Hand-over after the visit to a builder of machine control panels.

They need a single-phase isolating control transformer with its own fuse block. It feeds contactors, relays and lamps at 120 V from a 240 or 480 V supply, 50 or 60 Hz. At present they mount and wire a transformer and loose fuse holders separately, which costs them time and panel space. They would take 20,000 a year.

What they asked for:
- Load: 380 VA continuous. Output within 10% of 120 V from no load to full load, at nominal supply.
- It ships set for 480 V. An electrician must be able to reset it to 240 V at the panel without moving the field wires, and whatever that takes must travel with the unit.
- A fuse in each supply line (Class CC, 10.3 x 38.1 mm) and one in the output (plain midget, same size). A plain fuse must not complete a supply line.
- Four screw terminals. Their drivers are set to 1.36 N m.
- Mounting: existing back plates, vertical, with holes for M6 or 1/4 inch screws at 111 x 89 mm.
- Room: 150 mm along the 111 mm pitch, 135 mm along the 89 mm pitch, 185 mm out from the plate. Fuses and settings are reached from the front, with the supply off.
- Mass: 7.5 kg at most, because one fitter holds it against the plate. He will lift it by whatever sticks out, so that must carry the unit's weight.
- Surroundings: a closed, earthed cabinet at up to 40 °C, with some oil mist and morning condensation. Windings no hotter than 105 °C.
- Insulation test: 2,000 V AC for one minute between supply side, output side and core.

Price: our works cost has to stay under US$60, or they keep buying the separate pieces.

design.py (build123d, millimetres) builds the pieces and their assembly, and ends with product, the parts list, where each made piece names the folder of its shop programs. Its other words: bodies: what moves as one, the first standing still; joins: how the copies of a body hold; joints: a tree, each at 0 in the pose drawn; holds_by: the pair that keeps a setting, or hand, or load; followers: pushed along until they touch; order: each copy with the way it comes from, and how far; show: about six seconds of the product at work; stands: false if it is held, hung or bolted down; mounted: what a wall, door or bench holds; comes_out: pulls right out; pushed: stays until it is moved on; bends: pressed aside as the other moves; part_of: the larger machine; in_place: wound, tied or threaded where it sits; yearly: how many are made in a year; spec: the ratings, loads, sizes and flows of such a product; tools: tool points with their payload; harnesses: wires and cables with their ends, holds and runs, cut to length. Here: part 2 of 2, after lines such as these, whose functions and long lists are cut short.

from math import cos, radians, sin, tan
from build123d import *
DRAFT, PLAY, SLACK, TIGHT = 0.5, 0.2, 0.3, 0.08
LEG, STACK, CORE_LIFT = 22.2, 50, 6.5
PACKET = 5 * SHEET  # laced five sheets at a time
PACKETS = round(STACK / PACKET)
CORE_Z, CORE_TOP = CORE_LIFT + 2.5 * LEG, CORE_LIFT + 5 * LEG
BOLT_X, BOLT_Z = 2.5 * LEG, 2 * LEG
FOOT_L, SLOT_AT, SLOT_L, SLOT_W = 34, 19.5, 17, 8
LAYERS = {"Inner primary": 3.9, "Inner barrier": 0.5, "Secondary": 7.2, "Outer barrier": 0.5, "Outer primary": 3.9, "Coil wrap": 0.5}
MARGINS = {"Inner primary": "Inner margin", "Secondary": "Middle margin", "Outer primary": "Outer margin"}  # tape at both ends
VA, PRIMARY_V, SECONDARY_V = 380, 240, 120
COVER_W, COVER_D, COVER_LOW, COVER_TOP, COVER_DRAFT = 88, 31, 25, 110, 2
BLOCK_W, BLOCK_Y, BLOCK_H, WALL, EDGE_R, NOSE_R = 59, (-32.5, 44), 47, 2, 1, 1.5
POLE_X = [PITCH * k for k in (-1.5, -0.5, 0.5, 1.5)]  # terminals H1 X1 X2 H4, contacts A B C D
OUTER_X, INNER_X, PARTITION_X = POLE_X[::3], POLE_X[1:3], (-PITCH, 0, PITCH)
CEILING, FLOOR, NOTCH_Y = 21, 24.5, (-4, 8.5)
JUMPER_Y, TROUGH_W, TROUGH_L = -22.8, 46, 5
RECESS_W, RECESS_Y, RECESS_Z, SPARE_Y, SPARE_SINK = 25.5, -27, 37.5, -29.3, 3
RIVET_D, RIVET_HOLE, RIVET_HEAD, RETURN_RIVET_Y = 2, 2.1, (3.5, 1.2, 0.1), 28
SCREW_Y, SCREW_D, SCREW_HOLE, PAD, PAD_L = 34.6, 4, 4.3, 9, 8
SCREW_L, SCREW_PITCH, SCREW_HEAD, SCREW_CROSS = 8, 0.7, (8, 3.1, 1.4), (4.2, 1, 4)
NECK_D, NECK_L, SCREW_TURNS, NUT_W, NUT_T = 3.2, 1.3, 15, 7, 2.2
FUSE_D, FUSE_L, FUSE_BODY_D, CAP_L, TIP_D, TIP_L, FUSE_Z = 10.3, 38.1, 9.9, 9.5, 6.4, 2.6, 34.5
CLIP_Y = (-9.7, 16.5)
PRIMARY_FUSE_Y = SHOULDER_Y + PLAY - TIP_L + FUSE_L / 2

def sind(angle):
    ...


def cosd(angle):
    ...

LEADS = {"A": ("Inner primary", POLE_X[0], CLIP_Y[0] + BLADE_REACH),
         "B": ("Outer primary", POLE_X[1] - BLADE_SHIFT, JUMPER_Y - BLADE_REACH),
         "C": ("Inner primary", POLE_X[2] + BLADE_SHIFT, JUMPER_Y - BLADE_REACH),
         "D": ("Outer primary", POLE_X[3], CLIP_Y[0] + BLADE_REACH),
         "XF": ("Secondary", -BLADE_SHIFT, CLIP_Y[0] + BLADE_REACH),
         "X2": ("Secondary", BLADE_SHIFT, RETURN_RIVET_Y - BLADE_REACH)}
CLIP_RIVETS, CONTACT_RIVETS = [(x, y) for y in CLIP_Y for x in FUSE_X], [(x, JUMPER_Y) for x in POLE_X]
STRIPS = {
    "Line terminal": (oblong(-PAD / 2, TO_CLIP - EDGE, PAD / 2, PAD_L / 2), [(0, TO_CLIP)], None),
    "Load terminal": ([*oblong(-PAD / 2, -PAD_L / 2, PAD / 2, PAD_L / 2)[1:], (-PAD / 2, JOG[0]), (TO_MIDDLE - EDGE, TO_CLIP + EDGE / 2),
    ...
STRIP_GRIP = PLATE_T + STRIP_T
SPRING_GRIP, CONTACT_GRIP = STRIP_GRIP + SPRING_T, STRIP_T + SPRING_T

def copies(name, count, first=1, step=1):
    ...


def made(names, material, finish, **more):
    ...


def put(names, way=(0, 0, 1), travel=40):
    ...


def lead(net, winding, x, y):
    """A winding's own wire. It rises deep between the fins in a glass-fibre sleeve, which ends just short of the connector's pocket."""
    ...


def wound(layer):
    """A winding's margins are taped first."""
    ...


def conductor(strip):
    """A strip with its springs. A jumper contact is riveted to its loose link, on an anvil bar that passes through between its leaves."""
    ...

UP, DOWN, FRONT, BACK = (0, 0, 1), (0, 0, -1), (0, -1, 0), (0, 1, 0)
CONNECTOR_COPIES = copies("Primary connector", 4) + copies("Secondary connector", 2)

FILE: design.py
# Fuse clips are sweated to their strips, so that no contact pressure passes through plastic;
# a nest sets their angle, and its pin keeps both holes in line and clear
SOLDERED = {"Outer link-1": "Fuse clip-1", "Outer link-2": "Fuse clip-2", "Line terminal-1": "Fuse clip-3", "Line terminal-2": "Fuse clip-4",
            "Right link-2": "Stop clip-1", "Load terminal-1": "Stop clip-2"}
CONTACT_LINKS = ["Outer link-1", "Left link-1", "Right link-1", "Outer link-2"]
CONDUCTORS = [conductor(strip) for strip in sorted({*SOLDERED, *CONTACT_LINKS})]
COIL_COPIES = ["Bobbin-1", *[f"{layer}-1" for layer in LAYERS]]
PLUGGED = {"fuse F1": ("Primary fuse-1", "Fuse clip-1", "Fuse clip-3", "End spring-1"),
           "fuse F2": ("Primary fuse-2", "Fuse clip-2", "Fuse clip-4", "End spring-2"),
           "fuse F3": ("Secondary fuse-1", "Stop clip-1", "Stop clip-2"), "jumper": ("Jumper-1", "Jumper contact-2", "Jumper contact-3")}
POLES = ("H1", "X1", "X2", "H4")
SCREWS = {f"screw {pole}": copy for pole, copy in zip(POLES, copies("Terminal screw", 4))}
CLAMPS = {f"clamp {pole}": copy for pole, copy in zip(POLES, copies("Clamp washer", 4))}
SEMS = {"bought": f"SEMS terminal screw M{SCREW_D}x{SCREW_L} with captive wire clamp", "material": "bolt steel 23MnB4", "finish": "zinc steel"}
CONNECTOR = {"material": "brass C260", "finish": "tin", "grams": 0.3}

product = {
    "name": "Control transformer with fuse block",
    "yearly": 20000,
    "pieces": {
        **made(["E laminations", "I laminations"], "electrical steel M400-50A", "#232326 paint"),
        **made(["Bracket"], "steel DC01", "#232326 paint"),
        **made(["Core rivet"], "cold-heading steel C10C", "blackened steel", set=True),
        **made(["Bobbin"], "PA6-GF30 V0", "white plastic"),
        **made(list(LAYERS)[::2], "copper winding", "copper"),
        **made([*list(LAYERS)[1::2], *MARGINS.values()], "insulation winding", "yellow plastic"),
        **made(["Front cover", "Rear cover", "Vent plug", "Base", "Carrier plate"], "PBT-GF30 V0", "#28282b plastic"),
        **made(["Housing"], "PA6-GF30 V0", "#28282b plastic"),
        **made(["Potting"], "cast epoxy", "black plastic"),
        **made([*STRIPS, "Jumper"], "brass C260", "tin"),
        **made(["Fuse clip", "Stop clip", "Jumper contact"], "phosphor bronze", "tin", flexible=True),
        **made(["End spring"], "stainless spring steel 301", "stainless steel", flexible=True),
        **made(["Rating label", "Wiring label", "Rear label"], "polyester film", "#dcdad8 plastic"),
        "Primary connector": {"bought": "magnet wire IDC terminal AWG22, for a 2.8 x 0.8 tab", **CONNECTOR},
        "Secondary connector": {"bought": "magnet wire IDC terminal AWG16, for a 2.8 x 0.8 tab", **CONNECTOR},
        "Clip rivet": {"bought": f"RIVET {RIVET_D}x{SPRING_GRIP:g}", "material": "brass C260", "finish": "brass"},
        "Terminal rivet": {"bought": f"RIVET {RIVET_D}x{STRIP_GRIP:g}", "material": "brass C260", "finish": "brass"},
        "Contact rivet": {"bought": f"RIVET {RIVET_D}x{CONTACT_GRIP:g}", "material": "brass C260", "finish": "brass"},
        "Terminal nut": {"bought": f"DIN562 square nut M{SCREW_D}", "material": "cold-heading steel C10C", "finish": "zinc steel",
                         "threads": [{"male": False, "d": SCREW_D, "pitch": SCREW_PITCH, "from": [0, 0, 0], "to": [0, 0, NUT_T]}]},
        "Terminal screw": {**SEMS, "threads": [{"male": True, "d": SCREW_D, "pitch": SCREW_PITCH, "from": [0, 0, -NECK_L], "to": [0, 0, -SCREW_L]}]},
        "Clamp washer": SEMS,
        # 2 A is for the 480 V setting, 240 V takes 4 A; the secondary fuse is 125% of the rated current
        "Primary fuse": {"bought": "Class CC time-delay fuse 10x38, 2 A 600 V", "finish": "#e4ddd0 plastic", "grams": 8},
        "Secondary fuse": {"bought": "midget time-delay fuse 10x38, 4 A 250 V", "finish": "#e4ddd0 plastic", "grams": 7},
    },
    "bodies": {"frame": [], "spare jumper": ["Jumper-2"],
               **{body: [held[0]] for body, held in PLUGGED.items()}, **{body: [copy] for body, copy in (SCREWS | CLAMPS).items()}},
    "joins": [
        *[[f"Core rivet-{n + 1}", f"Bracket-{n // 2 + 1}", "stake"] for n in range(4)],
        *[[inner, outer, "glue"] for inner, outer in zip(COIL_COPIES, COIL_COPIES[1:])],  # wound tight, then soaked by the resin
        *[[copy, f"{winding}-1", "glue"] for winding, margin in MARGINS.items() for copy in copies(margin, 2)],
        *[["Potting-1", f"{name}-1", "glue"] for name in ("Bobbin", "Coil wrap", "E laminations", "Front cover", "Rear cover", "Vent plug", "Base")],
        ["Front cover-1", "E laminations-1", "glue"], ["Rear cover-1", f"E laminations-{PACKETS}", "glue"],
        *[[copy, "Base-1", "press"] for copy in CONNECTOR_COPIES],  # held by barbs that are not drawn
        ["Carrier plate-1", "Housing-1", "snap"], ["Housing-1", "Base-1", "snap"],
        *[[copy, "Housing-1", "press"] for copy in copies("End spring", 2)],
        *[[clip, strip, "solder"] for strip, clip in SOLDERED.items()],
        *[[f"{name} label-1", "Housing-1", "glue"] for name in ("Rating", "Wiring", "Rear")],
    ],
    "joints": [
        *[{"name": body, "type": "slide", "on": "frame", "moves": body, "at": [x, y, CORE_TOP + FUSE_Z], "axis": UP, "range": [0, 25],
           "comes_out": True, "holds_by": [held[1], held[0]]}
          for (body, held), (x, y) in zip(PLUGGED.items(), [*[(x, PRIMARY_FUSE_Y) for x in OUTER_X], (0, sum(CLIP_Y) / 2), (0, JUMPER_Y)])],
        {"name": "spare jumper", "type": "slide", "on": "frame", "moves": "spare jumper", "at": [0, SPARE_Y, CORE_TOP + RECESS_Z],
         "axis": UP, "range": [0, 25], "comes_out": True, "holds_by": ["Housing-1", "Jumper-2"]},
        *[{"name": body, "type": "screw", "on": "frame", "moves": body, "at": [x, SCREW_Y, CORE_TOP + CEILING], "axis": UP,
           "pitch": SCREW_PITCH, "range": [0, SCREW_TURNS * 360], "comes_out": True} for body, x in zip(SCREWS, POLE_X)],
        # a wire clamp rises with its screw; drawn tight, its ribs bed a little into the terminal
        *[{"name": body, "type": "slide", "on": "frame", "moves": body, "at": [x, SCREW_Y, CORE_TOP + CEILING], "axis": UP,
           "range": [-TIGHT / 2, SCREW_TURNS * SCREW_PITCH], "comes_out": True} for body, x in zip(CLAMPS, POLE_X)],
    ],
    "followers": [{"joint": body, "between": [clamp, screw], "pushed": True} for (body, clamp), screw in zip(CLAMPS.items(), SCREWS.values())],
    "bends": [[spring, held[0]] for held in PLUGGED.values() for spring in held[1:]],
    "harnesses": [lead(net, *end) for net, end in LEADS.items()],
    "order": [
        {"put": ["Bobbin-1"]},
        *[step for layer in LAYERS for step in wound(layer)],
        put(copies("E laminations", PACKETS, 1, 2), DOWN, 100), put(copies("E laminations", PACKETS, 2, 2), UP, 100),
        put(copies("I laminations", PACKETS, 1, 2), UP), put(copies("I laminations", PACKETS, 2, 2), DOWN),
        put(copies("Bracket", 2), FRONT), put(copies("Bracket", 4, 3), BACK), put(copies("Core rivet", 4), BACK, 70),
        put(["Base-1"], UP, 80), put(CONNECTOR_COPIES),
        put(["Front cover-1"], FRONT), put(["Rear cover-1"], BACK),
        {"put": ["Potting-1"], "in_place": "poured"},
        put(["Vent plug-1"], (0, -sind(COVER_DRAFT), cosd(COVER_DRAFT)), 15),
        *CONDUCTORS,
        {"group": "fuse block", "steps": [
            {"put": ["Carrier plate-1"]}, put(copies("Terminal nut", 4)), put(["Return terminal-1"]),
            *[put(["@" + group["group"]]) for group in CONDUCTORS],
            # these rivets stand on an anvil and are upset on the metal, by a punch that comes straight down between the leaves
            put([*copies("Clip rivet", len(CLIP_RIVETS)), "Terminal rivet-1"], DOWN),
            put(["Housing-1"], UP, 60), put(copies("End spring", 2))]},
        put(["@fuse block"]), *[put(list(unit)) for unit in zip(SCREWS.values(), CLAMPS.values())], put(copies("Jumper", 2)),
        put(["Rating label-1"], FRONT), put(["Wiring label-1"], (-1, 0, 0)), put(["Rear label-1"], BACK),
        put([*copies("Primary fuse", 2), "Secondary fuse-1"]),
    ],
    "show": [
        {"move": {"fuse F1": 25, "fuse F2": 25, "fuse F3": 25}, "seconds": 1},
        {"move": {"jumper": 20, **dict.fromkeys(SCREWS, 720)}, "seconds": 1},
        {"move": {"fuse F1": 0, "fuse F2": 0, "fuse F3": 0, "jumper": 0, **dict.fromkeys(SCREWS, 0)}, "seconds": 1.2},
    ],
    "stands": False, "mounted": copies("Bracket", 4),  # screwed to the cabinet's earthed back plate
    "part_of": "industrial control cabinet",
    "spec": {
        "volts": 2 * PRIMARY_V, "amps": round(VA / PRIMARY_V / 2, 2), "watts": VA, "hz": 50, "ka": 10, "watts_lost": 34, "cooling": "AN", "ip": 0,
        "grams": 6600, "size": [6 * LEG, STACK + 2 * FOOT_L, CORE_TOP + BLOCK_H],
        # the two primary holders are Class CC: 10x38 clips that reject a fuse without the reduced tip
        "mates": [["E laminations-1", "EI core 133", [0, (PACKET - STACK) / 2, CORE_TOP - LEG], UP], ["Bobbin-1", "EI bobbin 133"],
                  ["Stop clip-1", "holder 10x38"], ["Secondary fuse-1", "fuse 10x38"],
                  *[[clip, "holder 10x38", [x, sum(CLIP_Y) / 2, CORE_TOP + FUSE_Z], BACK] for clip, x in zip(copies("Fuse clip", 2), OUTER_X)],
                  ["Terminal nut-1", "M4"], ["Bracket-1", f"panel slots {SLOT_W} x {SLOT_L} at {2 * BOLT_X:g} x {STACK + 2 * SLOT_AT:g}"]],
        "loads": [{"joint": "screw H1", "newton_metres": 1.36}, {"on": "Housing-1", "newtons": 65, "way": UP}],
        "swap": {"pull": UP, "grip": "Primary fuse-1", "live": False, "tools": True},
    },
}
